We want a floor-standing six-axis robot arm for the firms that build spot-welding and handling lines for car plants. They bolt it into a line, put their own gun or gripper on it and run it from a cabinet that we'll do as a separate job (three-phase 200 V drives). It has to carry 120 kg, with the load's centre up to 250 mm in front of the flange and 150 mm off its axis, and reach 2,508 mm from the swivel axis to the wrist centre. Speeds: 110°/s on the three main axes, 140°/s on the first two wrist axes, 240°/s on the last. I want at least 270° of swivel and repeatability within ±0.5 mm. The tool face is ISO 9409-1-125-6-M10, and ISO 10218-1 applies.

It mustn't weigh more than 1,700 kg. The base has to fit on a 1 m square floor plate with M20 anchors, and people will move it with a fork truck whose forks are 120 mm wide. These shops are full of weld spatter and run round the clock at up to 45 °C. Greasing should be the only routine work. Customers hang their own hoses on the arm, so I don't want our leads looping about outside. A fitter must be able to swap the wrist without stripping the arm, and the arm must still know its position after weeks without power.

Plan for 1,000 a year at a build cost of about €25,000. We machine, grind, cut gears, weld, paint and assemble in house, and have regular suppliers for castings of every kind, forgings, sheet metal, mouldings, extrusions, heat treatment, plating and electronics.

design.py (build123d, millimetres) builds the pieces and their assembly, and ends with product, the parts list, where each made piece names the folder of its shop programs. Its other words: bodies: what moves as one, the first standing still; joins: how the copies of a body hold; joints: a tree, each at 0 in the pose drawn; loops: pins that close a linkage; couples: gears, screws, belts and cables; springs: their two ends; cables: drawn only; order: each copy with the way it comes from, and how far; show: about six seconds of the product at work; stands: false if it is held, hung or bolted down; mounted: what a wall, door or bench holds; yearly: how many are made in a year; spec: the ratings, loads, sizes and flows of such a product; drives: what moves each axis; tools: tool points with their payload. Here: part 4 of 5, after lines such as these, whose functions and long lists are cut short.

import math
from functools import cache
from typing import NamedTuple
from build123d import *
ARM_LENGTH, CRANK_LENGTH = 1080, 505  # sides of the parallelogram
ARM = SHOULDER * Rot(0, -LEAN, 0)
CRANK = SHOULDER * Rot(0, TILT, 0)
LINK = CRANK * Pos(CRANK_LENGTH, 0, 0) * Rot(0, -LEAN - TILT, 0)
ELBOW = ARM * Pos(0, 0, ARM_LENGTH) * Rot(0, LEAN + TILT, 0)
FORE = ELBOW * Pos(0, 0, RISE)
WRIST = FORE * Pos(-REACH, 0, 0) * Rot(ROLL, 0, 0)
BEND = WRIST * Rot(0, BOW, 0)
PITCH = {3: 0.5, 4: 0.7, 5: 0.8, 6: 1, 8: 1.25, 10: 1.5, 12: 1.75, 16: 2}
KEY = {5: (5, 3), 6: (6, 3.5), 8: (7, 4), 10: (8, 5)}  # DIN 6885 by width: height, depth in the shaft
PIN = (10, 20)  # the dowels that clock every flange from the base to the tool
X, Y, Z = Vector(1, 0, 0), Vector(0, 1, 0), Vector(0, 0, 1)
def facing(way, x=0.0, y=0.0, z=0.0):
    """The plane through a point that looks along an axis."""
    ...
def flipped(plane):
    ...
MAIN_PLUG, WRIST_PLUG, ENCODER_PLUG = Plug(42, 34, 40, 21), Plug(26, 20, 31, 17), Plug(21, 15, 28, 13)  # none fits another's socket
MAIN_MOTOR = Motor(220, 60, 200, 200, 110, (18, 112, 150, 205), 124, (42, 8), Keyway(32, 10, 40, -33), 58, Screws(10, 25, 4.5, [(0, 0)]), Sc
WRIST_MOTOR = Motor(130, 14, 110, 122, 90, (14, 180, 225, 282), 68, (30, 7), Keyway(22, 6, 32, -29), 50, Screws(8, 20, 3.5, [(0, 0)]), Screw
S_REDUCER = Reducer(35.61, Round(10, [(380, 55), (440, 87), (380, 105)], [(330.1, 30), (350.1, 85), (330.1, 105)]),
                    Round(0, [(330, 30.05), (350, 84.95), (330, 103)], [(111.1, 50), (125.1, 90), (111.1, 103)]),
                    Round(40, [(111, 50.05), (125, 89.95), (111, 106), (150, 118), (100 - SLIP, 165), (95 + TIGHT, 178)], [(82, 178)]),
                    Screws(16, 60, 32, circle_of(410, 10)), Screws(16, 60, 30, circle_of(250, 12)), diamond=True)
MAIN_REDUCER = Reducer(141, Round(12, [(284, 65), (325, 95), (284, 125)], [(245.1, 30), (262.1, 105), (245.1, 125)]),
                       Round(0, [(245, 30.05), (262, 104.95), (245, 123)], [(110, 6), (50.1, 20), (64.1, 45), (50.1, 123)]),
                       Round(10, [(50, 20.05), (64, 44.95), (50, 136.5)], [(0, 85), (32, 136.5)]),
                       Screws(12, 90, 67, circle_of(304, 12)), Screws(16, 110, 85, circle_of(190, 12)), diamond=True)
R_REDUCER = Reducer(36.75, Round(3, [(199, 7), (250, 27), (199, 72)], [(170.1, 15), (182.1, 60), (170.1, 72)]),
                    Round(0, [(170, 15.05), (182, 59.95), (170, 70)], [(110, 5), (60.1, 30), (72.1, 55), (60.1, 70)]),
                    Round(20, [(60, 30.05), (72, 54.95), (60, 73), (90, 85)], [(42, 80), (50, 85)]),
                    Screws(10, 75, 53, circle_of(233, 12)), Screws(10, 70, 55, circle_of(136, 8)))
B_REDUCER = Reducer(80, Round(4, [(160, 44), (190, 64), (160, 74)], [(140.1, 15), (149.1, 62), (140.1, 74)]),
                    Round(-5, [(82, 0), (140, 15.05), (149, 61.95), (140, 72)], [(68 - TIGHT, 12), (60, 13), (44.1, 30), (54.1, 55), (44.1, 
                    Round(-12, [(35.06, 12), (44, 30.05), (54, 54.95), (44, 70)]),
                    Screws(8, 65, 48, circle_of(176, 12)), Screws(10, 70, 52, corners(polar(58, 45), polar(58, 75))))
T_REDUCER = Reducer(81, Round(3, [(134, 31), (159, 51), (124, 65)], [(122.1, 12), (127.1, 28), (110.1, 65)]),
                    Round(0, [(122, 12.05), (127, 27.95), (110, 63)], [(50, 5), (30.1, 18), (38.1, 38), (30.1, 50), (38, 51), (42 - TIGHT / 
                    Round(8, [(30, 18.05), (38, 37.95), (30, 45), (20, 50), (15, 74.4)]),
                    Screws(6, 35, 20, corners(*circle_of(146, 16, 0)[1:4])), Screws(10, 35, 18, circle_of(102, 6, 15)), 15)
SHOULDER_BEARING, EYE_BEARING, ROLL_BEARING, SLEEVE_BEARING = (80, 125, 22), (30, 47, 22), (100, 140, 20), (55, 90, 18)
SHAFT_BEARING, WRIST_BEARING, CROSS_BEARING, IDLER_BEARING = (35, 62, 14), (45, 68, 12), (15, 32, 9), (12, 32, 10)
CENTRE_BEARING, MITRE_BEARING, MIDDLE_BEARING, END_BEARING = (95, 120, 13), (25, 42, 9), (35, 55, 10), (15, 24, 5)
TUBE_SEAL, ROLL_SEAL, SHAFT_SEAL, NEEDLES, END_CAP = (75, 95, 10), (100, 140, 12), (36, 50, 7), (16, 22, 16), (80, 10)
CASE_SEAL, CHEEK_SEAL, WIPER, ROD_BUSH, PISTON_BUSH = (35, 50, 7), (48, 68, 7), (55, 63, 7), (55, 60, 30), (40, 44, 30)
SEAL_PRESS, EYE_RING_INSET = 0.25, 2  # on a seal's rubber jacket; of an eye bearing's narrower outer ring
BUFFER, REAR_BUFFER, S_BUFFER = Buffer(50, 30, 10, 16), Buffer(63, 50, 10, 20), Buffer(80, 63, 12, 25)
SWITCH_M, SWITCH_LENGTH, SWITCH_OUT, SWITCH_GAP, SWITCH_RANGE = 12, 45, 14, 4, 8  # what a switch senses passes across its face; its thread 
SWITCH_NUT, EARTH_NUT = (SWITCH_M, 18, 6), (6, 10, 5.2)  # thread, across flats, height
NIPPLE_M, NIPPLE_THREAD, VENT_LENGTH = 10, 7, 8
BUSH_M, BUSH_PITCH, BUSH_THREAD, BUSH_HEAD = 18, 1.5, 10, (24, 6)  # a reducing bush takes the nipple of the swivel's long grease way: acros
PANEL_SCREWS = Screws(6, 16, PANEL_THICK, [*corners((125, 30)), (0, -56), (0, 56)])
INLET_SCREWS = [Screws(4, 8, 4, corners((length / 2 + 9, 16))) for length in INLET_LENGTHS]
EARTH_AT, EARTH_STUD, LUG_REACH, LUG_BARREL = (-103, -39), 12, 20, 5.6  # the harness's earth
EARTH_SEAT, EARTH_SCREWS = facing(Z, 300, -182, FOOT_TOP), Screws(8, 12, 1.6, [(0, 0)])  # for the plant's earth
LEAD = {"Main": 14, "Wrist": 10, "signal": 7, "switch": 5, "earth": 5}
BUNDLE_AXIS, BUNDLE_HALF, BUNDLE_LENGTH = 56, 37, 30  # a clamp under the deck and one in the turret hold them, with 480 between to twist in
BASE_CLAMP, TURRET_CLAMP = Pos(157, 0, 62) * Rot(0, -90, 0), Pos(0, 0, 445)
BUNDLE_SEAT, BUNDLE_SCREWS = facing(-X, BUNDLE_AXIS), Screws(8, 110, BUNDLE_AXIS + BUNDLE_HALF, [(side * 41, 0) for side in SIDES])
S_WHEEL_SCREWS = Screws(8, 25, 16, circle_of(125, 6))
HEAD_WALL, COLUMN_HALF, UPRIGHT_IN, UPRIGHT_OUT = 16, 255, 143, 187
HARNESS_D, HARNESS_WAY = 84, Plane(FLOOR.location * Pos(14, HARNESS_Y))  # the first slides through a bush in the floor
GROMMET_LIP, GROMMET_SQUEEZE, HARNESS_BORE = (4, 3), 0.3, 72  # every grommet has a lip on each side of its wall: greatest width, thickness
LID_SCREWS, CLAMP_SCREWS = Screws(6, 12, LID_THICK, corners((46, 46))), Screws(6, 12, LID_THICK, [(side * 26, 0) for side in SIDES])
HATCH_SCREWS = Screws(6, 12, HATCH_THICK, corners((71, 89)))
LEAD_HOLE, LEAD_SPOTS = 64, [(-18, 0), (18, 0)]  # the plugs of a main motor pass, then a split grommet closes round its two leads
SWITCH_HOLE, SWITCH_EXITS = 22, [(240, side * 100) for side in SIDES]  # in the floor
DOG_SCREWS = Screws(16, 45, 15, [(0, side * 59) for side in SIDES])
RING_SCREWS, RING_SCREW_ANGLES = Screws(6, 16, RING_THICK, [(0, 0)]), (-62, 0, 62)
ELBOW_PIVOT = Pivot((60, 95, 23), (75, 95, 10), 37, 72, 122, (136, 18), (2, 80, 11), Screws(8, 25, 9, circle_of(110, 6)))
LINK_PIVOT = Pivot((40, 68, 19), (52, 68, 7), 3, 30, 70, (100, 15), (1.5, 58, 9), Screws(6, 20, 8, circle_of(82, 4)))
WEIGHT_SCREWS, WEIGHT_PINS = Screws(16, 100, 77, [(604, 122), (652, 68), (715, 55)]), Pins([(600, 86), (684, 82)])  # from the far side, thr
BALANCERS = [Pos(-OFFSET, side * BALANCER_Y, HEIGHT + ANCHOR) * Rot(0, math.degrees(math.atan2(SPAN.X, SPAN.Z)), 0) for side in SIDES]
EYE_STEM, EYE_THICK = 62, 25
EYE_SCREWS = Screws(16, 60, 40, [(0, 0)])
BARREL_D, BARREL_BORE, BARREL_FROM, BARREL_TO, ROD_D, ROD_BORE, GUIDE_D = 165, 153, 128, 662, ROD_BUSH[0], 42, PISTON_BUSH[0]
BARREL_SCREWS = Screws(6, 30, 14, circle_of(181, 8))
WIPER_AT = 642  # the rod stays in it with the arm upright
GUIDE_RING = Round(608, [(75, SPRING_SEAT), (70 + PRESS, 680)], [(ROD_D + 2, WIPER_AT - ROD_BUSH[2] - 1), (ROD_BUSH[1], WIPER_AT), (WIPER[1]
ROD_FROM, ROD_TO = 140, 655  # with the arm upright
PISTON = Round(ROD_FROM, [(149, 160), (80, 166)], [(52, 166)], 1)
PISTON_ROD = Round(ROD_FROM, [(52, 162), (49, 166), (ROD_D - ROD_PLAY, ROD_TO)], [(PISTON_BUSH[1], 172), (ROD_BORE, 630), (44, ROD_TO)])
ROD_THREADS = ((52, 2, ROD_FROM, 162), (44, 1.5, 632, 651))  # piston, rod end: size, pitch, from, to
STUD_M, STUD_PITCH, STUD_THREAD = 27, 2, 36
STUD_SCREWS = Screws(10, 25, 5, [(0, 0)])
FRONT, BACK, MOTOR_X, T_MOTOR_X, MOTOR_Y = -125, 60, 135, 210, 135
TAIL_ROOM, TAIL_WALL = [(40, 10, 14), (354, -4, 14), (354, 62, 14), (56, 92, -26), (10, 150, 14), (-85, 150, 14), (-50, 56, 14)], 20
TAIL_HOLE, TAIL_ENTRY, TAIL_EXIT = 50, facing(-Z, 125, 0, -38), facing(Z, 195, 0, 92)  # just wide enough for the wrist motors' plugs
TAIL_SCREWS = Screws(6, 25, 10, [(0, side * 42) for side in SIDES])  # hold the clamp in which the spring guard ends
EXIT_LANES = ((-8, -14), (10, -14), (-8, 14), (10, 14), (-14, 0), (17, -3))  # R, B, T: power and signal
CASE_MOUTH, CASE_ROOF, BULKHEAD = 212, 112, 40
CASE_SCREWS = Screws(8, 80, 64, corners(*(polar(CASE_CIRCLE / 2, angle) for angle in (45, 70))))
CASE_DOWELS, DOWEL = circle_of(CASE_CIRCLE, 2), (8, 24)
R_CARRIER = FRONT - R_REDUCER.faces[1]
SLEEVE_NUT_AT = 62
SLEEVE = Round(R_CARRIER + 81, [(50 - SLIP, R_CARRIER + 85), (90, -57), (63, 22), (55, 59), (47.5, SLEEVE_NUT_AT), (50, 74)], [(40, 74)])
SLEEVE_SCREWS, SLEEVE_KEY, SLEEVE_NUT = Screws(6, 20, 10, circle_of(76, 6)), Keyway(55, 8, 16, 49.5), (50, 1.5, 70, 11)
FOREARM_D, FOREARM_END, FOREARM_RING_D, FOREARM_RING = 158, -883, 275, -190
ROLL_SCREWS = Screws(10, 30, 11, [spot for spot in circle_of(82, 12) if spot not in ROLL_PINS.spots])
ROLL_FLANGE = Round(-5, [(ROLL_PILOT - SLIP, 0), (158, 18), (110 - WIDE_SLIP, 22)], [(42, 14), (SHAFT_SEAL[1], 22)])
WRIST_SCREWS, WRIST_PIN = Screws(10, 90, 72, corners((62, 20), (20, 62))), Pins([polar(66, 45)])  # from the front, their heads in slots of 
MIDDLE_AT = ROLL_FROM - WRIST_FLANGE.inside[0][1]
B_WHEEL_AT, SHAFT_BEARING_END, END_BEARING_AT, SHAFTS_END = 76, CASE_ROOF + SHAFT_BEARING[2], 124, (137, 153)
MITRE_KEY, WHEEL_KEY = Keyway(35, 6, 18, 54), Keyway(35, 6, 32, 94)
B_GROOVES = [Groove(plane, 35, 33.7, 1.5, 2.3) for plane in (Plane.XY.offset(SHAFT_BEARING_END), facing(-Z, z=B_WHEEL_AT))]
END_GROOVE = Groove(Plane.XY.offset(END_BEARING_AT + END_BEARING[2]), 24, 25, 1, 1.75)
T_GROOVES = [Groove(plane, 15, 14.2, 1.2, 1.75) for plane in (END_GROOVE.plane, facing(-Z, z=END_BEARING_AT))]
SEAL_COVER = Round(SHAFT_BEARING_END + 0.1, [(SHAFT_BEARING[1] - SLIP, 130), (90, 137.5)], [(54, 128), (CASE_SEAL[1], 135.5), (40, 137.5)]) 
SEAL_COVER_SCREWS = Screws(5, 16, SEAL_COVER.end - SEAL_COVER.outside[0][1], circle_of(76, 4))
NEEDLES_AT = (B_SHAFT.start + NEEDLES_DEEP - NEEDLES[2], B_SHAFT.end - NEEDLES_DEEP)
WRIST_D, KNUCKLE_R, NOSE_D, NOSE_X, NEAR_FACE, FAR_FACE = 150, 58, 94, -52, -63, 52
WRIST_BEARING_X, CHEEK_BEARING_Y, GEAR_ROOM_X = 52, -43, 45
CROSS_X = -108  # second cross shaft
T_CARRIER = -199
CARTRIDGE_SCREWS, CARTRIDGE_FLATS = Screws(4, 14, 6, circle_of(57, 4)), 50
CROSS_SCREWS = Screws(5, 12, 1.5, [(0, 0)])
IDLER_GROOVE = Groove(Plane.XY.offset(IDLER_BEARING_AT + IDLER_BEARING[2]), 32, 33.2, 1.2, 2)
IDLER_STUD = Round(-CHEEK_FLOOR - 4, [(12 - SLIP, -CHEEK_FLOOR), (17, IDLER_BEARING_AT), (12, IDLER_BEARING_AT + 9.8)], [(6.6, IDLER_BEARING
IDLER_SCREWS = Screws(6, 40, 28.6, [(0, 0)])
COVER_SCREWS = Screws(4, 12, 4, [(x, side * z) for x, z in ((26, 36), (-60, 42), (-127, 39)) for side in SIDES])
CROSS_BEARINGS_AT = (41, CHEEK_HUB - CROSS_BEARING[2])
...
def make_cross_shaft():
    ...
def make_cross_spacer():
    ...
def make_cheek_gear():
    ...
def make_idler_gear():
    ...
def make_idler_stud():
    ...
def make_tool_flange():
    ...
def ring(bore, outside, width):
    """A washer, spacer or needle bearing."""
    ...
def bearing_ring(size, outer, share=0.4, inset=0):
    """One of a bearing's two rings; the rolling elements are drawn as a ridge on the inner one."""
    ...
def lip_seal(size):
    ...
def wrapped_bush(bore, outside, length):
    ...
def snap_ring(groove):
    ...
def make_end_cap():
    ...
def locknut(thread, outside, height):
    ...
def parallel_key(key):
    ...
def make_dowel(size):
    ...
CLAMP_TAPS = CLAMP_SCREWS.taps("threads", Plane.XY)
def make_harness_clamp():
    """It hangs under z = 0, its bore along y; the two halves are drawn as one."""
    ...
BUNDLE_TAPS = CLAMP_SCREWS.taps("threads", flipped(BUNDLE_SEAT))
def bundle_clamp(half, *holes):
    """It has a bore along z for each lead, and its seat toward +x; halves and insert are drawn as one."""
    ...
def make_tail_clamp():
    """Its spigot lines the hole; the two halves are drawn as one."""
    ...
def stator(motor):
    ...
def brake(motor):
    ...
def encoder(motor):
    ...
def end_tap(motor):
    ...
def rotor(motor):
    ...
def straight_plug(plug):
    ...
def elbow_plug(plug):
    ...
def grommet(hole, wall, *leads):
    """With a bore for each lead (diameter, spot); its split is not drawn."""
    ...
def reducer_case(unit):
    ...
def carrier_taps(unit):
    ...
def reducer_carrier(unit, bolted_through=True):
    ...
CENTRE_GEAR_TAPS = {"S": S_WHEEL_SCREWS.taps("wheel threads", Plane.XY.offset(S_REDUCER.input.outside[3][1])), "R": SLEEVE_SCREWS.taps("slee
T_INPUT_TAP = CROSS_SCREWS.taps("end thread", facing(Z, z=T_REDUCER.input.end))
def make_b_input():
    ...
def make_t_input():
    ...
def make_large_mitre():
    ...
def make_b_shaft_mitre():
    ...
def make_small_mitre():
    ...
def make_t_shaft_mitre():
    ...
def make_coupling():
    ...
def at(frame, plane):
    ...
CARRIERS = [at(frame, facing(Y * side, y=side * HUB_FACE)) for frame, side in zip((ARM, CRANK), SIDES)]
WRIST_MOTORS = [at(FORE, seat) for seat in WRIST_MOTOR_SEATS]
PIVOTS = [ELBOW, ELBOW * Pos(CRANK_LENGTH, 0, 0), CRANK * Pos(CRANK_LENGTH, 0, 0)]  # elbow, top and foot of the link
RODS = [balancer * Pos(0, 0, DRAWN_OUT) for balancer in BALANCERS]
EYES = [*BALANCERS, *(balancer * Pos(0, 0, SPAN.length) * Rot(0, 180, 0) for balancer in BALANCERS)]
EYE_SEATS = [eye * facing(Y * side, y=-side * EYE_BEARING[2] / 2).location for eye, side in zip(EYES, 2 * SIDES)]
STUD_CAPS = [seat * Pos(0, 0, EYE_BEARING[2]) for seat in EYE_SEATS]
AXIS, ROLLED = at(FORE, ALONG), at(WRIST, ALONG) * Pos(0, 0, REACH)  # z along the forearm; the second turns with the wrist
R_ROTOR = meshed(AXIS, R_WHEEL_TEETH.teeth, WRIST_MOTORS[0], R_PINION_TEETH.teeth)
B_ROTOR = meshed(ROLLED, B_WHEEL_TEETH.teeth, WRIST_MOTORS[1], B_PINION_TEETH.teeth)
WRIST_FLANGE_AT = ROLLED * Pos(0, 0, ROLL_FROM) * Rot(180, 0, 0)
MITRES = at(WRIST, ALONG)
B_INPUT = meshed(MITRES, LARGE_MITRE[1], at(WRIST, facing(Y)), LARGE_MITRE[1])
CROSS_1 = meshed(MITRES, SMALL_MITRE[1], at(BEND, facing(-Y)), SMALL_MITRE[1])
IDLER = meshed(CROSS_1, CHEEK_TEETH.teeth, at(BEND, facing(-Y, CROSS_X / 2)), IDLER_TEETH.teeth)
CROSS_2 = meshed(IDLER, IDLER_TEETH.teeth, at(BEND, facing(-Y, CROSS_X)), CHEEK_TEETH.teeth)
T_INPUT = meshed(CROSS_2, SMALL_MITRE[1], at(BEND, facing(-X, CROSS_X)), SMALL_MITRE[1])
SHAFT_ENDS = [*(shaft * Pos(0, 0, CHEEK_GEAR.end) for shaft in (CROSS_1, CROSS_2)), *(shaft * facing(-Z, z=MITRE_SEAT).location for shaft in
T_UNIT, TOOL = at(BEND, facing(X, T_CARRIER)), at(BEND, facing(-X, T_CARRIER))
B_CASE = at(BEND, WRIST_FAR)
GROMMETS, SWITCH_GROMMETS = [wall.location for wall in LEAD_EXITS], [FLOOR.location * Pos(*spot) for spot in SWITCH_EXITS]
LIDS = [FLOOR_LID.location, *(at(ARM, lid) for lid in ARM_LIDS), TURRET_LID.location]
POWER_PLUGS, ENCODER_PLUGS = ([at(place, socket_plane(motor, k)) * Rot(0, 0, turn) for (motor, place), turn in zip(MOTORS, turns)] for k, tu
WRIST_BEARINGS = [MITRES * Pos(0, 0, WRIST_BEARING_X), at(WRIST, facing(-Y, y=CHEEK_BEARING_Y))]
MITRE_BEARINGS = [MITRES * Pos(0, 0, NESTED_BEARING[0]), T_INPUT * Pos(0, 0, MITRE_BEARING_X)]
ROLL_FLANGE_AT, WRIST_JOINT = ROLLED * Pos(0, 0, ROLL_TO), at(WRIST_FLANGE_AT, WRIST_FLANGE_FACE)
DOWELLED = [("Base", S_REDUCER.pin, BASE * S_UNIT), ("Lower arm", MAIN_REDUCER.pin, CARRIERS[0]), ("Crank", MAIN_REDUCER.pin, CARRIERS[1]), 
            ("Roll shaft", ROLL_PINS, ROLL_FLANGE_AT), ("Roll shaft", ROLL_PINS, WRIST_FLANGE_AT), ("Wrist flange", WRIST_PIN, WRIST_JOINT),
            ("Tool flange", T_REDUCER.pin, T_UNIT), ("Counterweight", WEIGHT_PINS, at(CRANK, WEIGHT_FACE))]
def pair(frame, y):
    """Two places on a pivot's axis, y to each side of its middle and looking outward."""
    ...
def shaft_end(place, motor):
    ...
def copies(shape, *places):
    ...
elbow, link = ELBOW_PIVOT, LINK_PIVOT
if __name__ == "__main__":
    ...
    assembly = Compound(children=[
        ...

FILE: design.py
        POWER_PLUGS[0] * elbow_plug(MAIN_PLUG),  # Large elbow plug-1
        *copies(straight_plug(MAIN_PLUG), *POWER_PLUGS[1:3]),  # Straight plug
        *copies(elbow_plug(WRIST_PLUG), *POWER_PLUGS[3:]),  # Elbow plug
        *copies(straight_plug(ENCODER_PLUG), *ENCODER_PLUGS[1:3]),  # Straight signal plug
        *copies(elbow_plug(ENCODER_PLUG), ENCODER_PLUGS[0], *ENCODER_PLUGS[3:]),  # Elbow signal plug
        *copies(grommet(LEAD_HOLE, HEAD_WALL, *zip((LEAD["Main"], LEAD["signal"]), LEAD_SPOTS)), *GROMMETS),  # Power grommet
        *copies(grommet(SWITCH_HOLE, HEAD_WALL, (LEAD["switch"], (0, 0))), *SWITCH_GROMMETS),  # Signal grommet
        at(ELBOW, TAIL_ENTRY) * make_tail_clamp(),  # Tail clamp-1
        *TAIL_SCREWS.placed(at(ELBOW, TAIL_ENTRY)),  # Tail clamp screw
        at(ELBOW, TAIL_EXIT) * grommet(TAIL_HOLE, TAIL_WALL + 1, *zip(3 * (LEAD["Wrist"], LEAD["signal"]), EXIT_LANES)),  # Tail grommet-1
        HARNESS_WAY.location * grommet(HARNESS_D, HEAD_WALL, (HARNESS_BORE, (0, 0))),  # Harness bush-1
        *copies(make_harness_cover(), *LIDS),  # Harness cover
        *LID_SCREWS.placed(*LIDS),  # Harness cover screw
        *copies(make_harness_clamp(), *LIDS[:3]),  # Harness clamp
        TURRET_CLAMP * bundle_clamp(BUNDLE_HALF, BUNDLE_TAPS),  # Turret cable clamp-1
        *CLAMP_SCREWS.placed(*LIDS),  # Harness clamp screw

        ARM * make_lower_arm(),  # Lower arm-1
        at(ARM, JOURNAL_END) * Rot(180, 0, 0) * bearing_ring(SHOULDER_BEARING, False),  # Shoulder bearing inner-1
        at(ARM, JOURNAL_END) * Rot(180, 0, 0) * bearing_ring(SHOULDER_BEARING, True),  # Shoulder bearing outer-1
        CRANK * make_crank(),  # Crank-1
        *copies(make_end_cap(), *(place * Pos(0, 0, 5 - END_CAP[1]) for place in CARRIERS)),  # Hub cap
        CRANK * make_counterweight(),  # Counterweight-1
        *WEIGHT_SCREWS.placed(at(CRANK, WEIGHT_FACE)),  # Counterweight screw
        LINK * make_link(),  # Link-1

        pair(ARM * Pos(0, 0, ARM_LENGTH), elbow.ear)[0] * make_elbow_pin(),  # Elbow pin-1
        pair(ELBOW, elbow.outer)[1] * make_elbow_collar(),  # Elbow collar-1
        pair(ELBOW, elbow.ear + 0.5)[1] * locknut(elbow.bearing[0], *elbow.nut[1:]),  # Elbow locknut-1
        pair(ARM * Pos(0, 0, ARM_LENGTH), elbow.ear)[1] * make_elbow_cap(),  # Elbow cap-1
        *elbow.screws.placed(*pair(ARM * Pos(0, 0, ARM_LENGTH), elbow.ear)),  # Elbow cap screw
        *copies(bearing_ring(elbow.bearing, False, 0.5), *pair(ELBOW, elbow.inner)),  # Elbow bearing cone
        *copies(bearing_ring(elbow.bearing, True, 0.5), *pair(ELBOW, elbow.inner)),  # Elbow bearing cup
        *copies(lip_seal(elbow.seal), *pair(ELBOW, elbow.outer + 1)),  # Elbow seal
        *copies(make_link_pin(), *(pair(p, link.ear)[0] for p in PIVOTS[1:])),  # Link pin
        *copies(make_link_collar(), *(pair(p, link.outer)[1] for p in PIVOTS[1:])),  # Link collar
        *copies(locknut(link.bearing[0], *link.nut[1:]), *(pair(p, link.ear + 0.5)[1] for p in PIVOTS[1:])),  # Link locknut
        *copies(make_link_cap(), *(pair(p, link.ear)[1] for p in PIVOTS[1:])),  # Link cap
        *link.screws.placed(*(q for p in PIVOTS[1:] for q in pair(p, link.ear))),  # Link cap screw

        *copies(bearing_ring(link.bearing, False, 0.5), *(q for p in PIVOTS[1:] for q in pair(p, link.inner))),  # Link bearing cone
        *copies(bearing_ring(link.bearing, True, 0.5), *(q for p in PIVOTS[1:] for q in pair(p, link.inner))),  # Link bearing cup
        *copies(lip_seal(link.seal), *(q for p in PIVOTS[1:] for q in pair(p, link.outer + 0.5))),  # Link seal

        *copies(make_balancer_eye(), *EYES),  # Balancer eye
        *EYE_SCREWS.placed(*(eye * Pos(0, 0, EYE_STEM) for eye in EYES)),  # Eye screw
        *copies(bearing_ring(EYE_BEARING, False, 0.5), *EYE_SEATS),  # Eye bearing inner
        *copies(bearing_ring(EYE_BEARING, True, 0.5, EYE_RING_INSET), *EYE_SEATS),  # Eye bearing outer
        *copies(make_lower_stud(), *(seat.location for seat in ANCHOR_SEATS)),  # Lower stud
        *copies(make_upper_stud(), *(at(ARM, seat) for seat in HOOK_SEATS)),  # Upper stud
        *copies(make_stud_cap(), *STUD_CAPS),  # Stud cap
        *STUD_SCREWS.placed(*STUD_CAPS),  # Stud screw with thread lock
        *copies(make_balancer_foot(), *BALANCERS),  # Balancer foot
        *copies(make_barrel(), *BALANCERS),  # Barrel
        *copies(make_barrel_ring(), *BALANCERS),  # Barrel ring
        *copies(make_barrel_top(), *BALANCERS),  # Barrel top
        *BARREL_SCREWS.placed(*(balancer * Pos(0, 0, BARREL_FROM) for balancer in BALANCERS)),  # Barrel screw
        *copies(make_guide_ring(), *BALANCERS),  # Guide ring
        *copies(make_guide_tube(), *BALANCERS),  # Guide tube
        *copies(make_piston(), *RODS),  # Piston
        *copies(make_piston_rod(), *RODS),  # Piston rod
        *copies(wrapped_bush(*PISTON_BUSH), *(place * Pos(0, 0, PISTON_ROD.inside[0][1] - PISTON_BUSH[2]) for place in RODS)),  # Piston bush
        *copies(wrapped_bush(*ROD_BUSH), *(place * Pos(0, 0, GUIDE_RING.inside[0][1]) for place in BALANCERS)),  # Rod bush
        *copies(lip_seal(WIPER), *(place * facing(-Z, z=WIPER_AT + WIPER[2]).location for place in BALANCERS)),  # Rod wiper
        *copies(make_rod_end(), *RODS),  # Rod end
        *copies(make_outer_spring(), *(place * Pos(0, 0, PISTON.outside[0][1]) for place in RODS)),  # Outer spring
        *copies(make_inner_spring(), *(place * Pos(0, 0, PISTON.outside[0][1]) for place in RODS)),  # Inner spring
        *copies(make_spring_guide(), *BALANCERS),  # Spring guide

        ELBOW * make_elbow_housing(),  # Elbow housing-1
        FORE * make_gear_case(),  # Gear case-1
        *CASE_SCREWS.placed(AXIS * Pos(0, 0, BACK)),  # Gear case screw
        *copies(make_dowel(DOWEL), *(AXIS * Pos(x, y, BACK - DOWEL[1] / 2) for x, y in CASE_DOWELS)),  # Dowel
        *copies(stator(WRIST_MOTOR), *WRIST_MOTORS),  # Wrist motor stator
        *copies(brake(WRIST_MOTOR), *WRIST_MOTORS),  # Wrist motor brake
        *copies(encoder(WRIST_MOTOR), *WRIST_MOTORS),  # Wrist motor encoder
        *copies(rotor(WRIST_MOTOR), R_ROTOR, B_ROTOR, ROLLED * Pos(0, 0, T_MOTOR_X)),  # Wrist motor rotor
        *WRIST_MOTOR.screws.placed(*WRIST_MOTORS),  # Wrist motor screw
        R_ROTOR * make_r_pinion(),  # R pinion-1
        B_ROTOR * make_b_pinion(),  # B pinion-1
        *copies(ring(9, 30, 3), *(shaft_end(place, WRIST_MOTOR) * Pos(0, 0, 0.5) for place in (R_ROTOR, B_ROTOR))),  # Pinion washer
        *WRIST_MOTOR.end_screw.placed(*(shaft_end(place, WRIST_MOTOR) for place in (R_ROTOR, B_ROTOR))),  # Pinion screw with thread lock
        AXIS * Pos(0, 0, R_CARRIER) * reducer_case(R_REDUCER),  # R reducer case-1
        ROLLED * Pos(0, 0, R_CARRIER) * reducer_carrier(R_REDUCER),  # R reducer carrier-1
        AXIS * Pos(0, 0, R_CARRIER) * turned(R_REDUCER.input, CENTRE_GEAR_TAPS["R"]),  # R reducer centre gear-1
        *R_REDUCER.carrier_screws.placed(ROLLED * Pos(0, 0, R_CARRIER)),  # R carrier screw
        AXIS * make_drive_sleeve(),  # Drive sleeve-1
        *SLEEVE_SCREWS.placed(AXIS * Pos(0, 0, R_CARRIER + R_REDUCER.input.end)),  # Sleeve screw
        AXIS * Pos(0, 0, BULKHEAD - SLEEVE_BEARING[2]) * bearing_ring(SLEEVE_BEARING, False),  # Sleeve bearing inner-1
        AXIS * Pos(0, 0, BULKHEAD - SLEEVE_BEARING[2]) * bearing_ring(SLEEVE_BEARING, True),  # Sleeve bearing outer-1
        AXIS * SLEEVE_KEY.place * parallel_key(SLEEVE_KEY),  # Sleeve key-1
        AXIS * make_r_wheel(),  # R wheel-1
        AXIS * Pos(0, 0, SLEEVE_NUT_AT) * locknut(SLEEVE_NUT[0], *SLEEVE_NUT[2:]),  # Sleeve locknut-1
        FORE * make_forearm(),  # Forearm-1
        *R_REDUCER.case_screws.placed(at(ELBOW, HOUSING_FRONT)),  # Forearm screw
        ROLLED * make_roll_shaft(),  # Roll shaft-1
        ROLL_FLANGE_AT * make_roll_flange(),  # Roll flange-1
        ROLL_FLANGE_AT * Pos(0, 0, ROLL_FLANGE.inside[0][1] + SHAFT_SEAL[2]) * Rot(180, 0, 0) * lip_seal(SHAFT_SEAL),  # Shaft seal-1
        WRIST_FLANGE_AT * make_wrist_flange(),  # Wrist flange-1
        *ROLL_SCREWS.placed(ROLL_FLANGE_AT, WRIST_FLANGE_AT),  # Roll shaft screw
        AXIS * Pos(0, 0, FOREARM_END + ROLL_SEAL[2]) * bearing_ring(ROLL_BEARING, False),  # Roll bearing inner-1
        AXIS * Pos(0, 0, FOREARM_END + ROLL_SEAL[2]) * bearing_ring(ROLL_BEARING, True),  # Roll bearing outer-1
        AXIS * Pos(0, 0, FOREARM_END + ROLL_SEAL[2] - 0.5) * Rot(180, 0, 0) * lip_seal(ROLL_SEAL),  # Roll seal-1
        ROLLED * make_b_shaft(),  # B shaft-1
        ROLLED * WHEEL_KEY.place * parallel_key(WHEEL_KEY),  # B shaft key-1
        ROLLED * make_b_wheel(),  # B wheel-1
        AXIS * Pos(0, 0, CASE_ROOF) * bearing_ring(SHAFT_BEARING, False),  # Shaft bearing inner-1
        AXIS * Pos(0, 0, CASE_ROOF) * bearing_ring(SHAFT_BEARING, True),  # Shaft bearing outer-1
        *copies(snap_ring(B_GROOVES[0]), *(at(ROLLED, groove.plane) for groove in B_GROOVES)),  # B shaft snap ring
        AXIS * make_seal_cover(),  # Seal cover-1
        AXIS * Pos(0, 0, SEAL_COVER.inside[1][1] - CASE_SEAL[2]) * lip_seal(CASE_SEAL),  # Gear case seal-1
        *SEAL_COVER_SCREWS.placed(at(FORE, SEAL_COVER_SEAT)),  # Seal cover screw
        *copies(ring(NEEDLES[0] + 0.06, *NEEDLES[1:]), *(ROLLED * Pos(0, 0, z) for z in NEEDLES_AT)),  # Needle bearing
        ROLLED * make_t_shaft(),  # T shaft-1
        ROLLED * Pos(0, 0, MIDDLE_AT) * bearing_ring(MIDDLE_BEARING, False),  # Middle bearing inner-1
        ROLLED * Pos(0, 0, MIDDLE_AT) * bearing_ring(MIDDLE_BEARING, True),  # Middle bearing outer-1
        ROLLED * Pos(0, 0, END_BEARING_AT) * bearing_ring(END_BEARING, False),  # End bearing inner-1
        ROLLED * Pos(0, 0, END_BEARING_AT) * bearing_ring(END_BEARING, True),  # End bearing outer-1
        at(ROLLED, END_GROOVE.plane) * snap_ring(END_GROOVE),  # End snap ring-1
        *copies(snap_ring(T_GROOVES[0]), *(at(ROLLED, groove.plane) for groove in T_GROOVES)),  # T shaft snap ring
        ROLLED * make_coupling(),  # Coupling-1

        WRIST * make_wrist_body(),  # Wrist body-1
        *WRIST_SCREWS.placed(WRIST_JOINT),  # Wrist screw
        at(WRIST, WRIST_NOSE) * Pos(0, 0, -END_CAP[1]) * make_end_cap(),  # Nose cap-1
        *copies(bearing_ring(WRIST_BEARING, False, 0.5), *WRIST_BEARINGS),  # Wrist bearing inner
        *copies(bearing_ring(WRIST_BEARING, True, 0.5), *WRIST_BEARINGS),  # Wrist bearing outer
        B_INPUT * Pos(0, 0, WRIST_BEARING_X) * bearing_ring(WRIST_BEARING, False, 0.5),  # Input bearing inner-1
        B_INPUT * Pos(0, 0, WRIST_BEARING_X) * bearing_ring(WRIST_BEARING, True, 0.5),  # Input bearing outer-1
        *copies(bearing_ring(MITRE_BEARING, False, 0.65), *MITRE_BEARINGS),  # Mitre bearing inner
        *copies(bearing_ring(MITRE_BEARING, True, 0.65), *MITRE_BEARINGS),  # Mitre bearing outer
        *copies(ring(*LARGE_SHIM), *(gear * Pos(0, 0, WRIST_BEARING_X - LARGE_SHIM[2]) for gear in (MITRES, B_INPUT))),  # Large shim
        *copies(ring(*SMALL_SHIM), *(place * Pos(0, 0, -SMALL_SHIM[2]) for place in MITRE_BEARINGS)),  # Small shim
        MITRES * make_b_shaft_mitre(),  # B shaft mitre gear-1
        MITRES * make_t_shaft_mitre(),  # T shaft mitre gear-1
        B_INPUT * make_large_mitre(),  # Large mitre gear-1
        *copies(make_small_mitre(), CROSS_1, CROSS_2, T_INPUT),  # Small mitre gear
        at(WRIST, WRIST_GROOVE.plane) * snap_ring(WRIST_GROOVE),  # Wrist snap ring-1
        at(MITRES, B_MITRE_GROOVES[0].plane) * snap_ring(B_MITRE_GROOVES[0]),  # B hub snap ring-1
        at(MITRES, B_MITRE_GROOVES[1].plane) * snap_ring(B_MITRE_GROOVES[1]),  # Mitre snap ring-1
        at(MITRES, T_MITRE_GROOVE.plane) * snap_ring(T_MITRE_GROOVE),  # T hub snap ring-1
        at(WRIST, WRIST_NEAR) * Pos(0, 0, -CHEEK_SEAL[2]) * lip_seal(CHEEK_SEAL),  # Cheek seal-1
        BEND * make_bend_housing(),  # Bend housing-1
        B_CASE * reducer_case(B_REDUCER),  # B reducer case-1
        at(WRIST, WRIST_FAR) * reducer_carrier(B_REDUCER),  # B reducer carrier-1
        B_INPUT * Pos(0, 0, FAR_FACE) * make_b_input(),  # B reducer input shaft-1
        *B_REDUCER.carrier_screws.placed(at(WRIST, WRIST_FAR)),  # B carrier screw
        B_CASE * Pos(0, 0, B_REDUCER.faces[1]) * make_b_cover(),  # B cover-1
        *B_REDUCER.case_screws.placed(at(BEND, B_SEAT)),  # B cover screw
        *copies(make_cartridge(), *(at(BEND, flipped(seat)) for seat in CARTRIDGE_SEATS)),  # Cartridge
        *CARTRIDGE_SCREWS.placed(*(at(BEND, seat) for seat in CARTRIDGE_SEATS)),  # Cartridge screw
        *copies(bearing_ring(CROSS_BEARING, False), *(shaft * Pos(0, 0, z) for shaft in (CROSS_1, CROSS_2) for z in CROSS_BEARINGS_AT)),  # Cross bearing inner
        *copies(bearing_ring(CROSS_BEARING, True), *(shaft * Pos(0, 0, z) for shaft in (CROSS_1, CROSS_2) for z in CROSS_BEARINGS_AT)),  # Cross bearing outer
        *copies(make_cross_shaft(), CROSS_1, CROSS_2),  # Cross shaft
        *copies(make_cross_spacer(), CROSS_1, CROSS_2),  # Cross spacer
        *copies(make_cheek_gear(), CROSS_1, CROSS_2),  # Cheek gear
        *copies(ring(5.3, 20, 1.5), *SHAFT_ENDS),  # End washer
        *CROSS_SCREWS.placed(*SHAFT_ENDS),  # End screw with thread lock
        IDLER * make_idler_stud(),  # Idler stud-1
        IDLER * Pos(0, 0, IDLER_STUD.outside[1][1]) * bearing_ring(IDLER_BEARING, False),  # Idler bearing inner-1
        IDLER * Pos(0, 0, IDLER_STUD.outside[1][1]) * bearing_ring(IDLER_BEARING, True),  # Idler bearing outer-1
        IDLER * make_idler_gear(),  # Idler gear-1
        at(IDLER, IDLER_GROOVE.plane) * snap_ring(IDLER_GROOVE),  # Idler snap ring-1
        IDLER * Pos(0, 0, IDLER_STUD.outside[1][1] + IDLER_BEARING[2]) * ring(6.4, 18, 1.6),  # Idler washer-1
        *IDLER_SCREWS.placed(IDLER * Pos(0, 0, IDLER_STUD.start)),  # Idler screw
        at(BEND, CHEEK_FACE) * make_cheek_cover(),  # Cheek cover-1
        *COVER_SCREWS.placed(at(BEND, CHEEK_FACE)),  # Cheek cover screw
        T_UNIT * reducer_case(T_REDUCER),  # T reducer case-1
        T_UNIT * reducer_carrier(T_REDUCER, False),  # T reducer carrier-1
        T_INPUT * Pos(0, 0, CROSS_X - T_CARRIER) * Rot(180, 0, 0) * make_t_input(),  # T reducer input shaft-1
        *T_REDUCER.case_screws.placed(at(BEND, T_FACE)),  # T case screw
        TOOL * make_tool_flange(),  # Tool flange-1
        *T_REDUCER.carrier_screws.placed(TOOL),  # Tool flange screw
    ])


# ---------------------------------------------------------------- the product
GREY, DARK, ORANGE, BLACK = "#b4b29c paint", "#4a4c52 paint", "#c0381e paint", "black paint"
IRON, DUCTILE, ALLOY, MILD, STRUCTURAL = "cast iron", "ductile iron", "aluminium A356", "mild steel S235", "structural steel S355"
C45, CHROMOLY, GEAR_STEEL, SHEET = "steel C45", "alloy steel 42CrMo4", "case-hardening steel 16MnCr5", "steel DC01"
MADE = [
    (IRON, DARK, ["Base"]), (IRON, GREY, ["Motor adapter", "Counterweight"]), (DUCTILE, GREY, ["Turning head", "Lower arm", "Crank", "Link"]),
    (ALLOY, GREY, ["Elbow housing", "Gear case", "Forearm", "Wrist body", "Bend housing", "Cheek cover"]),
    (SHEET, DARK, ["Connector panel"]), (SHEET, GREY, ["Head cover", "Harness cover"]), (MILD, ORANGE, ["Swivel ring"]),
    (STRUCTURAL, GREY, ["Barrel", "Barrel ring", "Barrel top"]), (STRUCTURAL, "steel", ["Cable tube", "Guide tube", "Roll shaft", "Piston"]),
    (C45, GREY, ["Swivel dog", "Elbow cap", "Link cap", "Balancer eye", "Balancer foot", "Rod end", "Stud cap", "Wrist flange", "Tool flange"]),
    (C45, "steel", ["Elbow collar", "Link collar", "Piston rod", "Guide ring", "Roll flange", "Seal cover", "T shaft", "Cartridge", "Cross spacer", "Idler stud"]), ("aluminium 6061-T6", GREY, ["B cover"]),
    (CHROMOLY, GREY, ["Elbow pin", "Link pin", "Lower stud", "Upper stud"]), (CHROMOLY, "steel", ["Drive sleeve", "B shaft", "Cross shaft"]),
    (GEAR_STEEL, "steel", ["S wheel", "S pinion", "R wheel", "R pinion", "B wheel", "B pinion", "Cheek gear", "Idler gear"]),
    ("acetal (POM)", "white plastic", ["Spring guide", "Tube liner"]),
    ("spring steel", "blackened steel", ["Outer spring", "Inner spring"]),
]
SCREW_SETS = {  # the screws of one seat, and how many such seats there are
    "Panel screw": (PANEL_SCREWS, 1), "Socket screw": (INLET_SCREWS[0], 2), "Earth screw": (EARTH_SCREWS, 1),
    "S case screw": (S_REDUCER.case_screws, 1), "S carrier screw": (S_REDUCER.carrier_screws, 1), "S wheel screw": (S_WHEEL_SCREWS, 1), "S pinion screw with thread lock": (MAIN_MOTOR.end_screw, 1),
    "Dog screw": (DOG_SCREWS, 1), "Ring screw with thread lock": (RING_SCREWS, len(RING_SEATS)), "Head cover screw": (HATCH_SCREWS, 1), "Main motor screw": (MAIN_MOTOR.screws, 3),
    "Main carrier screw": (MAIN_REDUCER.carrier_screws, 2), "Adapter screw": (MAIN_REDUCER.case_screws, 2), "Counterweight screw": (WEIGHT_SCREWS, 1),
    "Elbow cap screw": (ELBOW_PIVOT.screws, 2), "Link cap screw": (LINK_PIVOT.screws, 4), "Eye screw": (EYE_SCREWS, 4), "Stud screw with thread lock": (STUD_SCREWS, 4), "Barrel screw": (BARREL_SCREWS, 2),
    "Gear case screw": (CASE_SCREWS, 1), "Wrist motor screw": (WRIST_MOTOR.screws, 3), "Pinion screw with thread lock": (WRIST_MOTOR.end_screw, 2), "R carrier screw": (R_REDUCER.carrier_screws, 1),
    "Sleeve screw": (SLEEVE_SCREWS, 1), "Forearm screw": (R_REDUCER.case_screws, 1), "Roll shaft screw": (ROLL_SCREWS, 2), "Wrist screw": (WRIST_SCREWS, 1),
    "B carrier screw": (B_REDUCER.carrier_screws, 1), "B cover screw": (B_REDUCER.case_screws, 1), "Cartridge screw": (CARTRIDGE_SCREWS, 2), "End screw with thread lock": (CROSS_SCREWS, len(SHAFT_ENDS)),
    "Harness cover screw": (LID_SCREWS, len(LIDS)), "Harness clamp screw": (CLAMP_SCREWS, len(LIDS)), "Base clamp screw": (BUNDLE_SCREWS, 1), "Tail clamp screw": (TAIL_SCREWS, 1), "Seal cover screw": (SEAL_COVER_SCREWS, 1),
    "Idler screw": (IDLER_SCREWS, 1), "Cheek cover screw": (COVER_SCREWS, 1), "T case screw": (T_REDUCER.case_screws, 1), "Tool flange screw": (T_REDUCER.carrier_screws, 1),
}


def thread(male, d, pitch, z0, z1):
    return {"male": male, "d": d, "pitch": pitch, "from": [0, 0, z0], "to": [0, 0, z1]}


def bought(name, finish="steel", material="steel", **more):
    return {"bought": name, "finish": finish, "material": material, **more}


def motor_pieces(kind, motor, name, *grams):
    parts = {f"{kind} motor {part}": bought(name, BLACK, grams=g) for part, g in zip(("stator", "brake", "encoder"), grams)}
    return {**parts, f"{kind} motor rotor": bought(name, grams=grams[3], threads=end_tap(motor).threads())}


def reducer_pieces(axis, name, input_name, grams, carrier=None, centre=None, finish="steel"):
    tapped_in = [{"threads": taps.threads()} if taps else {} for taps in (carrier, centre)]
    return {f"{axis} reducer case": bought(name, finish, grams=grams[0]), f"{axis} reducer carrier": bought(name, grams=grams[1], **tapped_in[0]),
            f"{axis} reducer {input_name}": bought(name, grams=grams[2], **tapped_in[1])}


def bearing_pieces(place, name, size, rings=("inner", "outer")):
    return {f"{place} bearing {part}": bought("{}, {}x{}x{}".format(name, *size)) for part in rings}


def seal_piece(size):
    return bought("radial shaft seal NBR {}x{}x{}".format(*size), "black rubber", "rubber NBR")


def buffer_piece(d, height, m, stud):
    return bought(f"polyurethane buffer 95 Shore A, {d}x{height} with M{m} stud", "black rubber", "TPU", threads=[thread(True, m, PITCH[m], 0, -stud)])


def plug_piece(name, grams):
    return bought(f"keyed {name}, with cable clamp", "black plastic", "aluminium", grams=grams)


def locknut_piece(d, pitch, height):
    return bought(f"locknut KM{d // 5}, M{d}x{pitch}, thread lock", threads=[thread(False, d, pitch, 0, height)])


def snap_ring_piece(groove):
    return bought(f"flat snap ring (circlip) for a {'bore' if groove.inside else 'shaft'} of {groove.seat}, {groove.thick} thick", "blackened steel", "spring steel", flexible=True)


def bush_piece(size):
    return bought("wrapped plain bush ISO 3547, PTFE lined, maintenance-free, {}x{}x{}".format(*size), "bronze", "bronze")


def key_piece(key):
    return bought(f"parallel key DIN 6885 A {key.width}x{KEY[key.width][0]}x{key.length}")


SNAP_RINGS = {"B shaft": (B_GROOVES[0], "B shaft"), "End": (END_GROOVE, "B shaft"), "T shaft": (T_GROOVES[0], "T shaft"), "Wrist": (WRIST_GROOVE, "Wrist body"), "Idler": (IDLER_GROOVE, "Idler gear"),
              "B hub": (B_MITRE_GROOVES[0], "B shaft mitre gear"), "Mitre": (B_MITRE_GROOVES[1], "B shaft mitre gear"), "T hub": (T_MITRE_GROOVE, "T shaft mitre gear")}  # the groove, and the piece that has it
PIECES = {name: {"folder": name.lower().replace(" ", "_"), "material": material, "finish": finish} for material, finish, names in MADE for name in names}
PAINTED_OVER = ("Adapter", "Counterweight", "Elbow cap", "Link cap", "Stud", "Barrel", "Head cover", "Harness", "Gear case", "Forearm", "Wrist screw", "B cover", "Cheek cover", "T case")
PIECES |= {name: {"bought": screws.bought, "finish": GREY if name.startswith(PAINTED_OVER) else "blackened steel"} for name, (screws, _) in SCREW_SETS.items()}
PIECES |= {
    **motor_pieces("Main", MAIN_MOTOR, "AC servo motor 200 V 4.5 kW, 28.4 N m (71 peak), 1500 rpm (3000 top), with 24 V brake 43 N m, battery-free multi-turn absolute encoder and shaft seal", 13500, 4500, 800, 5200),
    **motor_pieces("Wrist", WRIST_MOTOR, "AC servo motor 200 V 2 kW, 9.5 N m (24 peak), 2000 rpm (3500 top), with 24 V brake 13 N m, battery-free multi-turn absolute encoder and shaft seal", 5800, 1700, 500, 2000),
    **reducer_pieces("S", "hollow cycloidal reducer size 320C, ratio 35.61, with main bearings and seals", "centre gear", (30000, 46000, 4000), carrier_taps(S_REDUCER), CENTRE_GEAR_TAPS["S"]),
    **reducer_pieces("Main", "cycloidal reducer size 320E, ratio 141, with main bearings and seals", "input gear", (14000, 28500, 1800), finish=GREY),
    **reducer_pieces("R", "hollow cycloidal reducer size 100C, ratio 36.75, with main bearings and seals", "centre gear", (7000, 10000, 1200), centre=CENTRE_GEAR_TAPS["R"]),
    **reducer_pieces("B", "cycloidal reducer size 80N, ratio 80, with main bearings and seals", "input shaft", (2800, 5600, 900), finish=GREY),
    **reducer_pieces("T", "cycloidal reducer size 42N, ratio 81, with main bearings and seals", "input shaft", (2300, 3700, 300), carrier_taps(T_REDUCER), T_INPUT_TAP, GREY),
    **bearing_pieces("Shoulder", "sealed ball bearing 6016-2RS C4", SHOULDER_BEARING),
    **bearing_pieces("Elbow", "tapered roller bearing 32012", ELBOW_PIVOT.bearing, ("cone", "cup")),
    **bearing_pieces("Link", "tapered roller bearing 32008", LINK_PIVOT.bearing, ("cone", "cup")),
    **bearing_pieces("Eye", "maintenance-free spherical plain bearing GE30-UK-2RS, PTFE lined", EYE_BEARING),
    **bearing_pieces("Sleeve", "sealed ball bearing 6011-2RS C3", SLEEVE_BEARING),
    **bearing_pieces("Roll", "sealed ball bearing 6920-2RS", ROLL_BEARING),
    **bearing_pieces("Shaft", "sealed ball bearing 6007-2RS", SHAFT_BEARING),
    **bearing_pieces("Wrist", "sealed ball bearing 6909-2RS C3", WRIST_BEARING),
    **bearing_pieces("Centre", "ball bearing 6819", CENTRE_BEARING),
    **bearing_pieces("Input", "ball bearing 6909", WRIST_BEARING),
    **bearing_pieces("Mitre", "ball bearing 6905", MITRE_BEARING),
    **bearing_pieces("Middle", "sealed ball bearing 6907-2RS", MIDDLE_BEARING),
    **bearing_pieces("End", "sealed ball bearing 6802-2RS", END_BEARING),
    **bearing_pieces("Cross", "ball bearing 6002", CROSS_BEARING),
    **bearing_pieces("Idler", "ball bearing 6201", IDLER_BEARING),
    "Needle bearing": bought("sealed drawn cup needle bearing HK1616-2RS, {}x{}x{}".format(*NEEDLES)),
    "Tube seal": seal_piece(TUBE_SEAL), "Elbow seal": seal_piece(ELBOW_PIVOT.seal), "Link seal": seal_piece(LINK_PIVOT.seal), "Roll seal": seal_piece(ROLL_SEAL), "Shaft seal": seal_piece(SHAFT_SEAL),
    "Gear case seal": seal_piece(CASE_SEAL), "Cheek seal": seal_piece(CHEEK_SEAL), "Rod wiper": bought("press-in rod wiper NBR {}x{}x{}".format(*WIPER), "black rubber", "rubber NBR"),
    "Rod bush": bush_piece(ROD_BUSH), "Piston bush": bush_piece(PISTON_BUSH), **{f"{name} snap ring": snap_ring_piece(groove) for name, (groove, _) in SNAP_RINGS.items()},
    **{name: bought("sealing end cap NBR {}x{}".format(*END_CAP), "black rubber", "rubber NBR") for name in ("Nose cap", "Hub cap")},
    "Elbow locknut": locknut_piece(ELBOW_PIVOT.bearing[0], *ELBOW_PIVOT.nut[::2]), "Link locknut": locknut_piece(LINK_PIVOT.bearing[0], *LINK_PIVOT.nut[::2]),
    "Sleeve locknut": locknut_piece(*SLEEVE_NUT[:2], SLEEVE_NUT[3]),
    "Sleeve key": key_piece(SLEEVE_KEY), "B shaft key": key_piece(WHEEL_KEY),
    "Large mitre gear": bought("hardened mitre gear, module {}, {} teeth, keyed bore 35, ground hub 45".format(*LARGE_MITRE)),
    "B shaft mitre gear": bought("hardened mitre gear, module {}, {} teeth, splined bore 35, ground hub 45 and seat 42 with ring grooves".format(*LARGE_MITRE)),
    "T shaft mitre gear": bought("hardened mitre gear, module {}, {} teeth, splined bore 15, ground hub 25 with ring groove".format(*SMALL_MITRE)),
    "Small mitre gear": bought("hardened mitre gear, module {}, {} teeth, splined bore 15, ground hub 25".format(*SMALL_MITRE)),
    "Coupling": bought("double-disc clamp coupling 44x50, 15 N m (30 peak), bores: 15 splined, 22 keyed and clamped"),
    "S pinion washer": bought("shaft end washer 11x42x4"), "Pinion washer": bought("shaft end washer 9x30x3"), "End washer": bought("large washer 5.3x20x1.5"),
    "Idler washer": bought("washer ISO 7093 6.4x18x1.6"), "Large shim": bought("shim ring DIN 988 45x55x0.5"), "Small shim": bought("shim ring DIN 988 25x35x0.5"),
    "Flange dowel": bought("hardened dowel pin ISO 8734 {}x{}".format(*PIN)), "Diamond pin": bought("hardened diamond locating pin {}x{}".format(*PIN)),
    "Dowel": {"bought": "ISO2338 {}x{}".format(*DOWEL)},
    "Buffer": buffer_piece(*BUFFER), "Rear buffer": buffer_piece(*REAR_BUFFER), "Swivel buffer": buffer_piece(*S_BUFFER),
    "Overrun switch": bought("inductive proximity switch M12x1, 8 mm, 24 V, changeover", "chrome", "brass", grams=30, threads=[thread(True, SWITCH_M, 1, SWITCH_OUT, SWITCH_OUT - SWITCH_LENGTH)]),
    "Switch nut": {"bought": f"ISO4035 M{SWITCH_M}x1"}, "Earth stud": {"bought": f"STUD M{EARTH_NUT[0]}x{EARTH_STUD}"}, "Earth nut": {"bought": f"ISO4032 M{EARTH_NUT[0]}"},
    "Earth lug": bought("ring terminal M6 for 6 mm2", "zinc steel", "copper"), "Earth washer": {"bought": f"ISO7089 M{EARTH_SCREWS.m}"},
    "Vent plug": bought("socket pipe plug DIN 906 M10x1", "zinc steel", threads=[thread(True, NIPPLE_M, 1, 0, -VENT_LENGTH)]),
    "Grease nipple": bought("grease nipple DIN 71412 M10x1", "zinc steel", threads=[thread(True, NIPPLE_M, 1, 0, -NIPPLE_THREAD)]),

    "Reducing bush": bought("reducing bush M18x1.5 / M10x1", "zinc steel", threads=[thread(True, BUSH_M, BUSH_PITCH, 0, -BUSH_THREAD), *BUSH_PORT.threads()]),
    "Harness socket": bought("rectangular bulkhead connector size 24 B, 690 V: 12 contacts 40 A, 12 of 16 A, 12 of 10 A and earth", "zinc steel", "aluminium", grams=380),
    "Signal socket": bought("rectangular bulkhead connector size 16 B, 72 contacts 10 A", "zinc steel", "aluminium", grams=260),
    "Large elbow plug": plug_piece("angled motor plug shell 24, 600 V 46 A, for 6 mm2", 170), "Straight plug": plug_piece("motor plug shell 24, 600 V 46 A, for 6 mm2", 140),
    "Elbow plug": plug_piece("angled motor plug M23, 600 V 30 A, for 2.5 mm2", 60),
    "Straight signal plug": plug_piece("encoder plug M17, 12 contacts", 30), "Elbow signal plug": plug_piece("angled encoder plug M17, 12 contacts", 40),
    "Power grommet": bought("split cable grommet 64 / 14 + 7", "grey rubber", "rubber NBR"), "Signal grommet": bought("split cable grommet 22 / 5", "grey rubber", "rubber NBR"),
    "Tail grommet": bought("split cable grommet 50 / 3 x 10 + 3 x 7", "grey rubber", "rubber NBR"), "Harness bush": bought("split polyurethane guide grommet 84 / 72", "grey plastic", "TPU"),
    "Tail clamp": bought("split flanged cable clamp for 32, strain relief", "black plastic", "PA6", grams=60),
    "Base cable clamp": bought("split block cable clamp with rubber insert for 15 leads, strain relief", "black plastic", "PA6", grams=300),
    "Turret cable clamp": bought("split block cable clamp with rubber insert for 15 leads and tapped base plate, strain relief", "black plastic", "PA6", grams=280, threads=BUNDLE_TAPS.threads()),
    "Harness clamp": bought("split block clamp for 32, with tapped base plate", "black plastic", "PA6", grams=150, threads=CLAMP_TAPS.threads()),
}
for name, p in (("Elbow pin", ELBOW_PIVOT), ("Link pin", LINK_PIVOT)):
    PIECES[name]["threads"] = [thread(True, p.bearing[0], p.nut[0], pin_shape(p).start, pin_shape(p).outside[0][1])]
for name in ("Lower stud", "Upper stud"):
    PIECES[name]["threads"] = [thread(True, STUD_M, STUD_PITCH, -STUD_THREAD, -6)]
for name, cuts in (("Turning head", HEAD_CUTS), ("Lower arm", ARM_CUTS)):
    PIECES[name]["threads"] = [t for cut in cuts if cut.name == "stud thread" for t in cut.threads()]
PIECES["Drive sleeve"]["threads"] = [thread(True, *SLEEVE_NUT[:2], SLEEVE.outside[-2][1], SLEEVE.end)]
PIECES["Piston"]["threads"] = [thread(False, *ROD_THREADS[0][:3], PISTON.end)]
PIECES["Piston rod"]["threads"] = [thread(True, *ROD_THREADS[0]), thread(False, *ROD_THREADS[1][:2], PISTON_ROD.inside[-2][1], ROD_TO)]
PIECES["Rod end"]["threads"] = [thread(True, *ROD_THREADS[1])]


def no(pieces, *numbers):
    """Copies by number of one piece or of several, "A, B"; the first copy unless numbers are given."""
    return [f"{piece}-{k}" for k in numbers or (1,) for piece in pieces.split(", ")]


def seat(name, *numbers):
    """The screws of the seats with these numbers, or of all."""
    screws, seats = SCREW_SETS[name]
    count = len(screws.spots)
    return no(name, *((k - 1) * count + j + 1 for k in numbers or range(1, seats + 1) for j in range(count)))


def frame_of(kind, *numbers):
    return no(f"{kind} motor stator, {kind} motor brake, {kind} motor encoder", *numbers)


def spot(place, *local):
    return list((place * Pos(*local or (0, 0, 0))).position)


def way(place, sign=1):
    return list(Plane(place).z_dir * sign)


def pivot_pin(k):
    return [*no("Link pin, Link collar, Link locknut, Link cap", k), *seat("Link cap screw", 2 * k - 1, 2 * k), *no("Link bearing cone", 2 * k - 1, 2 * k)]


def stud_parts(*numbers):
    return [*no("Stud cap, Eye bearing inner", *numbers), *seat("Stud screw with thread lock", *numbers)]


def eye_parts(k):
    return no("Balancer eye, Eye screw, Eye bearing outer", k)


def lid_clamp(k):
    return [*no("Harness clamp", 1, 2, 3), "Turret cable clamp-1"][k - 1]


def lid_parts(*numbers):
    return [*no("Harness cover", *numbers), *map(lid_clamp, numbers), *seat("Harness cover screw", *numbers), *seat("Harness clamp screw", *numbers)]


def dowels(*hosts):
    """The dowels and diamond pins that are pressed into these pieces."""
    return [f"{name}-{k}" for name, diamond in (("Diamond pin", True), ("Flange dowel", False))
            for k, host in enumerate((host for host, pins, _ in DOWELLED if pins.diamond == diamond for _ in pins.spots), 1) if host in hosts]


def cross_parts(k):
    return [*no("Cross shaft, Cross spacer, Small mitre gear", k), *no("End washer, End screw with thread lock", k, k + 2), *no("Cross bearing inner", 2 * k - 1, 2 * k)]


BALANCER_NAMES = {1: "near", 2: "far"}
BODIES = {
    "base": no("Base"),
    "head": [*no("Turning head, S reducer case, Centre bearing outer, Tube seal, Swivel dog, Head cover, Rear buffer, Harness bush, Large elbow plug, Elbow signal plug"), *frame_of("Main", 1, 2, 3),
             *no("Swivel ring, Main reducer case, Motor adapter, Lower stud, Straight plug, Straight signal plug, Signal grommet", 1, 2), *no("Overrun switch, Switch nut", 3, 4),
             *no("Buffer, Vent plug, Power grommet", 1, 2, 3), *no("Grease nipple", 2, 3), *stud_parts(1, 2), *lid_parts(1, 4),
             *(s for name in ("S case screw", "Dog screw", "Ring screw with thread lock", "Head cover screw", "Main motor screw", "Adapter screw") for s in seat(name))],
    "S wheel": [*no("S reducer centre gear, S wheel, Centre bearing inner"), *seat("S wheel screw")],
    "S rotor": no("Main motor rotor, S pinion, S pinion washer, S pinion screw with thread lock"),
    "L rotor": ["Main motor rotor-2", "Main reducer input gear-1"],
    "U rotor": ["Main motor rotor-3", "Main reducer input gear-2"],
    "lower arm": [*no("Lower arm, Main reducer carrier, Shoulder bearing outer, Elbow pin, Elbow collar, Elbow locknut, Elbow cap"), *seat("Main carrier screw", 1), *seat("Elbow cap screw"),
                  *no("Elbow bearing cone, Upper stud", 1, 2), *stud_parts(3, 4), "Buffer-6", "Hub cap-1", *no("Overrun switch, Switch nut", 5), *lid_parts(2, 3), *dowels("Lower arm")],
    "crank": [*no("Crank, Shoulder bearing inner, Counterweight"), *no("Main reducer carrier, Hub cap", 2), *seat("Main carrier screw", 2), *seat("Counterweight screw"),
              *no("Buffer", 4, 5), *pivot_pin(2), *dowels("Crank", "Counterweight")],
    "link": ["Link-1", *no("Link bearing cup, Link seal", 1, 2, 3, 4), *no("Grease nipple, Vent plug", 9, 10)],
    **{f"{side} balancer": [*no("Balancer foot, Barrel, Barrel ring, Barrel top, Guide ring, Rod bush, Rod wiper, Guide tube, Outer spring, Inner spring, Spring guide", k), *seat("Barrel screw", k), *eye_parts(k)] for k, side in BALANCER_NAMES.items()},
    **{f"{side} rod": [*no("Piston, Piston rod, Piston bush, Rod end", k), *eye_parts(k + 2)] for k, side in BALANCER_NAMES.items()},
    "upper arm": [*no("Elbow housing, Gear case, Forearm, R reducer case, Sleeve bearing outer, Roll bearing outer, Roll seal, Shaft bearing outer, Seal cover, Gear case seal"), *no("Elbow bearing cup, Elbow seal, Dowel", 1, 2),
                  *frame_of("Wrist", 1, 2, 3), *no("Elbow plug", 1, 2, 3), *no("Elbow signal plug", 2, 3, 4), *no("Tail clamp, Tail grommet"), *no("Grease nipple, Vent plug", 4, 7, 8),
                  *pivot_pin(1), *seat("Gear case screw"), *seat("Wrist motor screw"), *seat("Forearm screw"), *seat("Seal cover screw"), *seat("Tail clamp screw")],
    "R wheel": [*no("R reducer centre gear, Drive sleeve, Sleeve bearing inner, Sleeve key, R wheel, Sleeve locknut"), *seat("Sleeve screw")],
    "R rotor": no("Wrist motor rotor, R pinion, Pinion washer, Pinion screw with thread lock"),
    "wrist": [*no("R reducer carrier, Roll flange, Shaft seal, Roll shaft, Roll bearing inner, Wrist flange, Middle bearing outer, Wrist body, Wrist snap ring, Cheek seal, Nose cap, B reducer carrier, Input bearing outer"), *no("Wrist bearing outer", 1, 2),
              *dowels("Roll flange", "Roll shaft", "Wrist flange", "Wrist body"), *(s for name in ("R carrier screw", "Roll shaft screw", "Wrist screw", "B carrier screw") for s in seat(name))],
    "B rotor": ["B pinion-1", *no("Wrist motor rotor, Pinion washer, Pinion screw with thread lock", 2)],
    "B shaft": [*no("B shaft, B wheel, Shaft bearing inner, Middle bearing inner, End bearing outer, B shaft key, End snap ring"), *no("Needle bearing, B shaft snap ring", 1, 2)],
    "B mitre": no("B shaft mitre gear, Large shim, Wrist bearing inner, Mitre bearing outer, B hub snap ring, Mitre snap ring"),
    "B input": [*no("B reducer input shaft, Input bearing inner, Large mitre gear"), "Large shim-2"],
    "hand": [*no("Bend housing, B reducer case, B cover, Idler stud, Idler bearing inner, Idler washer, Idler screw, Cheek cover, T reducer case"), "Wrist bearing inner-2", *no("Cartridge", 1, 2),
             *no("Cross bearing outer", 1, 2, 3, 4), *no("Grease nipple", 5, 6), "Vent plug-5", *(s for name in ("B cover screw", "Cartridge screw", "Cheek cover screw", "T case screw") for s in seat(name))],
    "T rotor": ["Wrist motor rotor-3", "T shaft snap ring-2", *no("Coupling, T shaft, End bearing inner, T shaft mitre gear, Small shim, Mitre bearing inner, T shaft snap ring, T hub snap ring")],
    "first cross shaft": cross_parts(1),
    "first cheek gear": ["Cheek gear-1"],
    "idler": no("Idler gear, Idler bearing outer, Idler snap ring"),
    "second cross shaft": [*cross_parts(2), "Cheek gear-2"],
    "T mitre": ["Small mitre gear-3", *no("Small shim, Mitre bearing inner", 2)],
    "T input": ["T reducer input shaft-1", *no("End washer, End screw with thread lock", 5)],
    "flange": [*no("T reducer carrier, Tool flange"), *seat("Tool flange screw"), "Mitre bearing outer-2", "Vent plug-6", *dowels("Tool flange")],
}


def hinge(name, on, moves, place, ends=None):
    """A hinge about the place's z."""
    driven = {"range": ends, "after": {other: 0 for other in AXES if other != name}} if ends else {}  # no axis has to move first: their drives hold the others still
    return {"name": name, "type": "hinge", "on": on, "moves": moves, "at": spot(place), "axis": way(place), **driven}


def idling(body, on, place):
    return hinge(body, on, body, place)


AXES = "SLURBT"
FORWARD = facing(-Y)  # a positive turn about it leans the arm forward and lowers the forearm
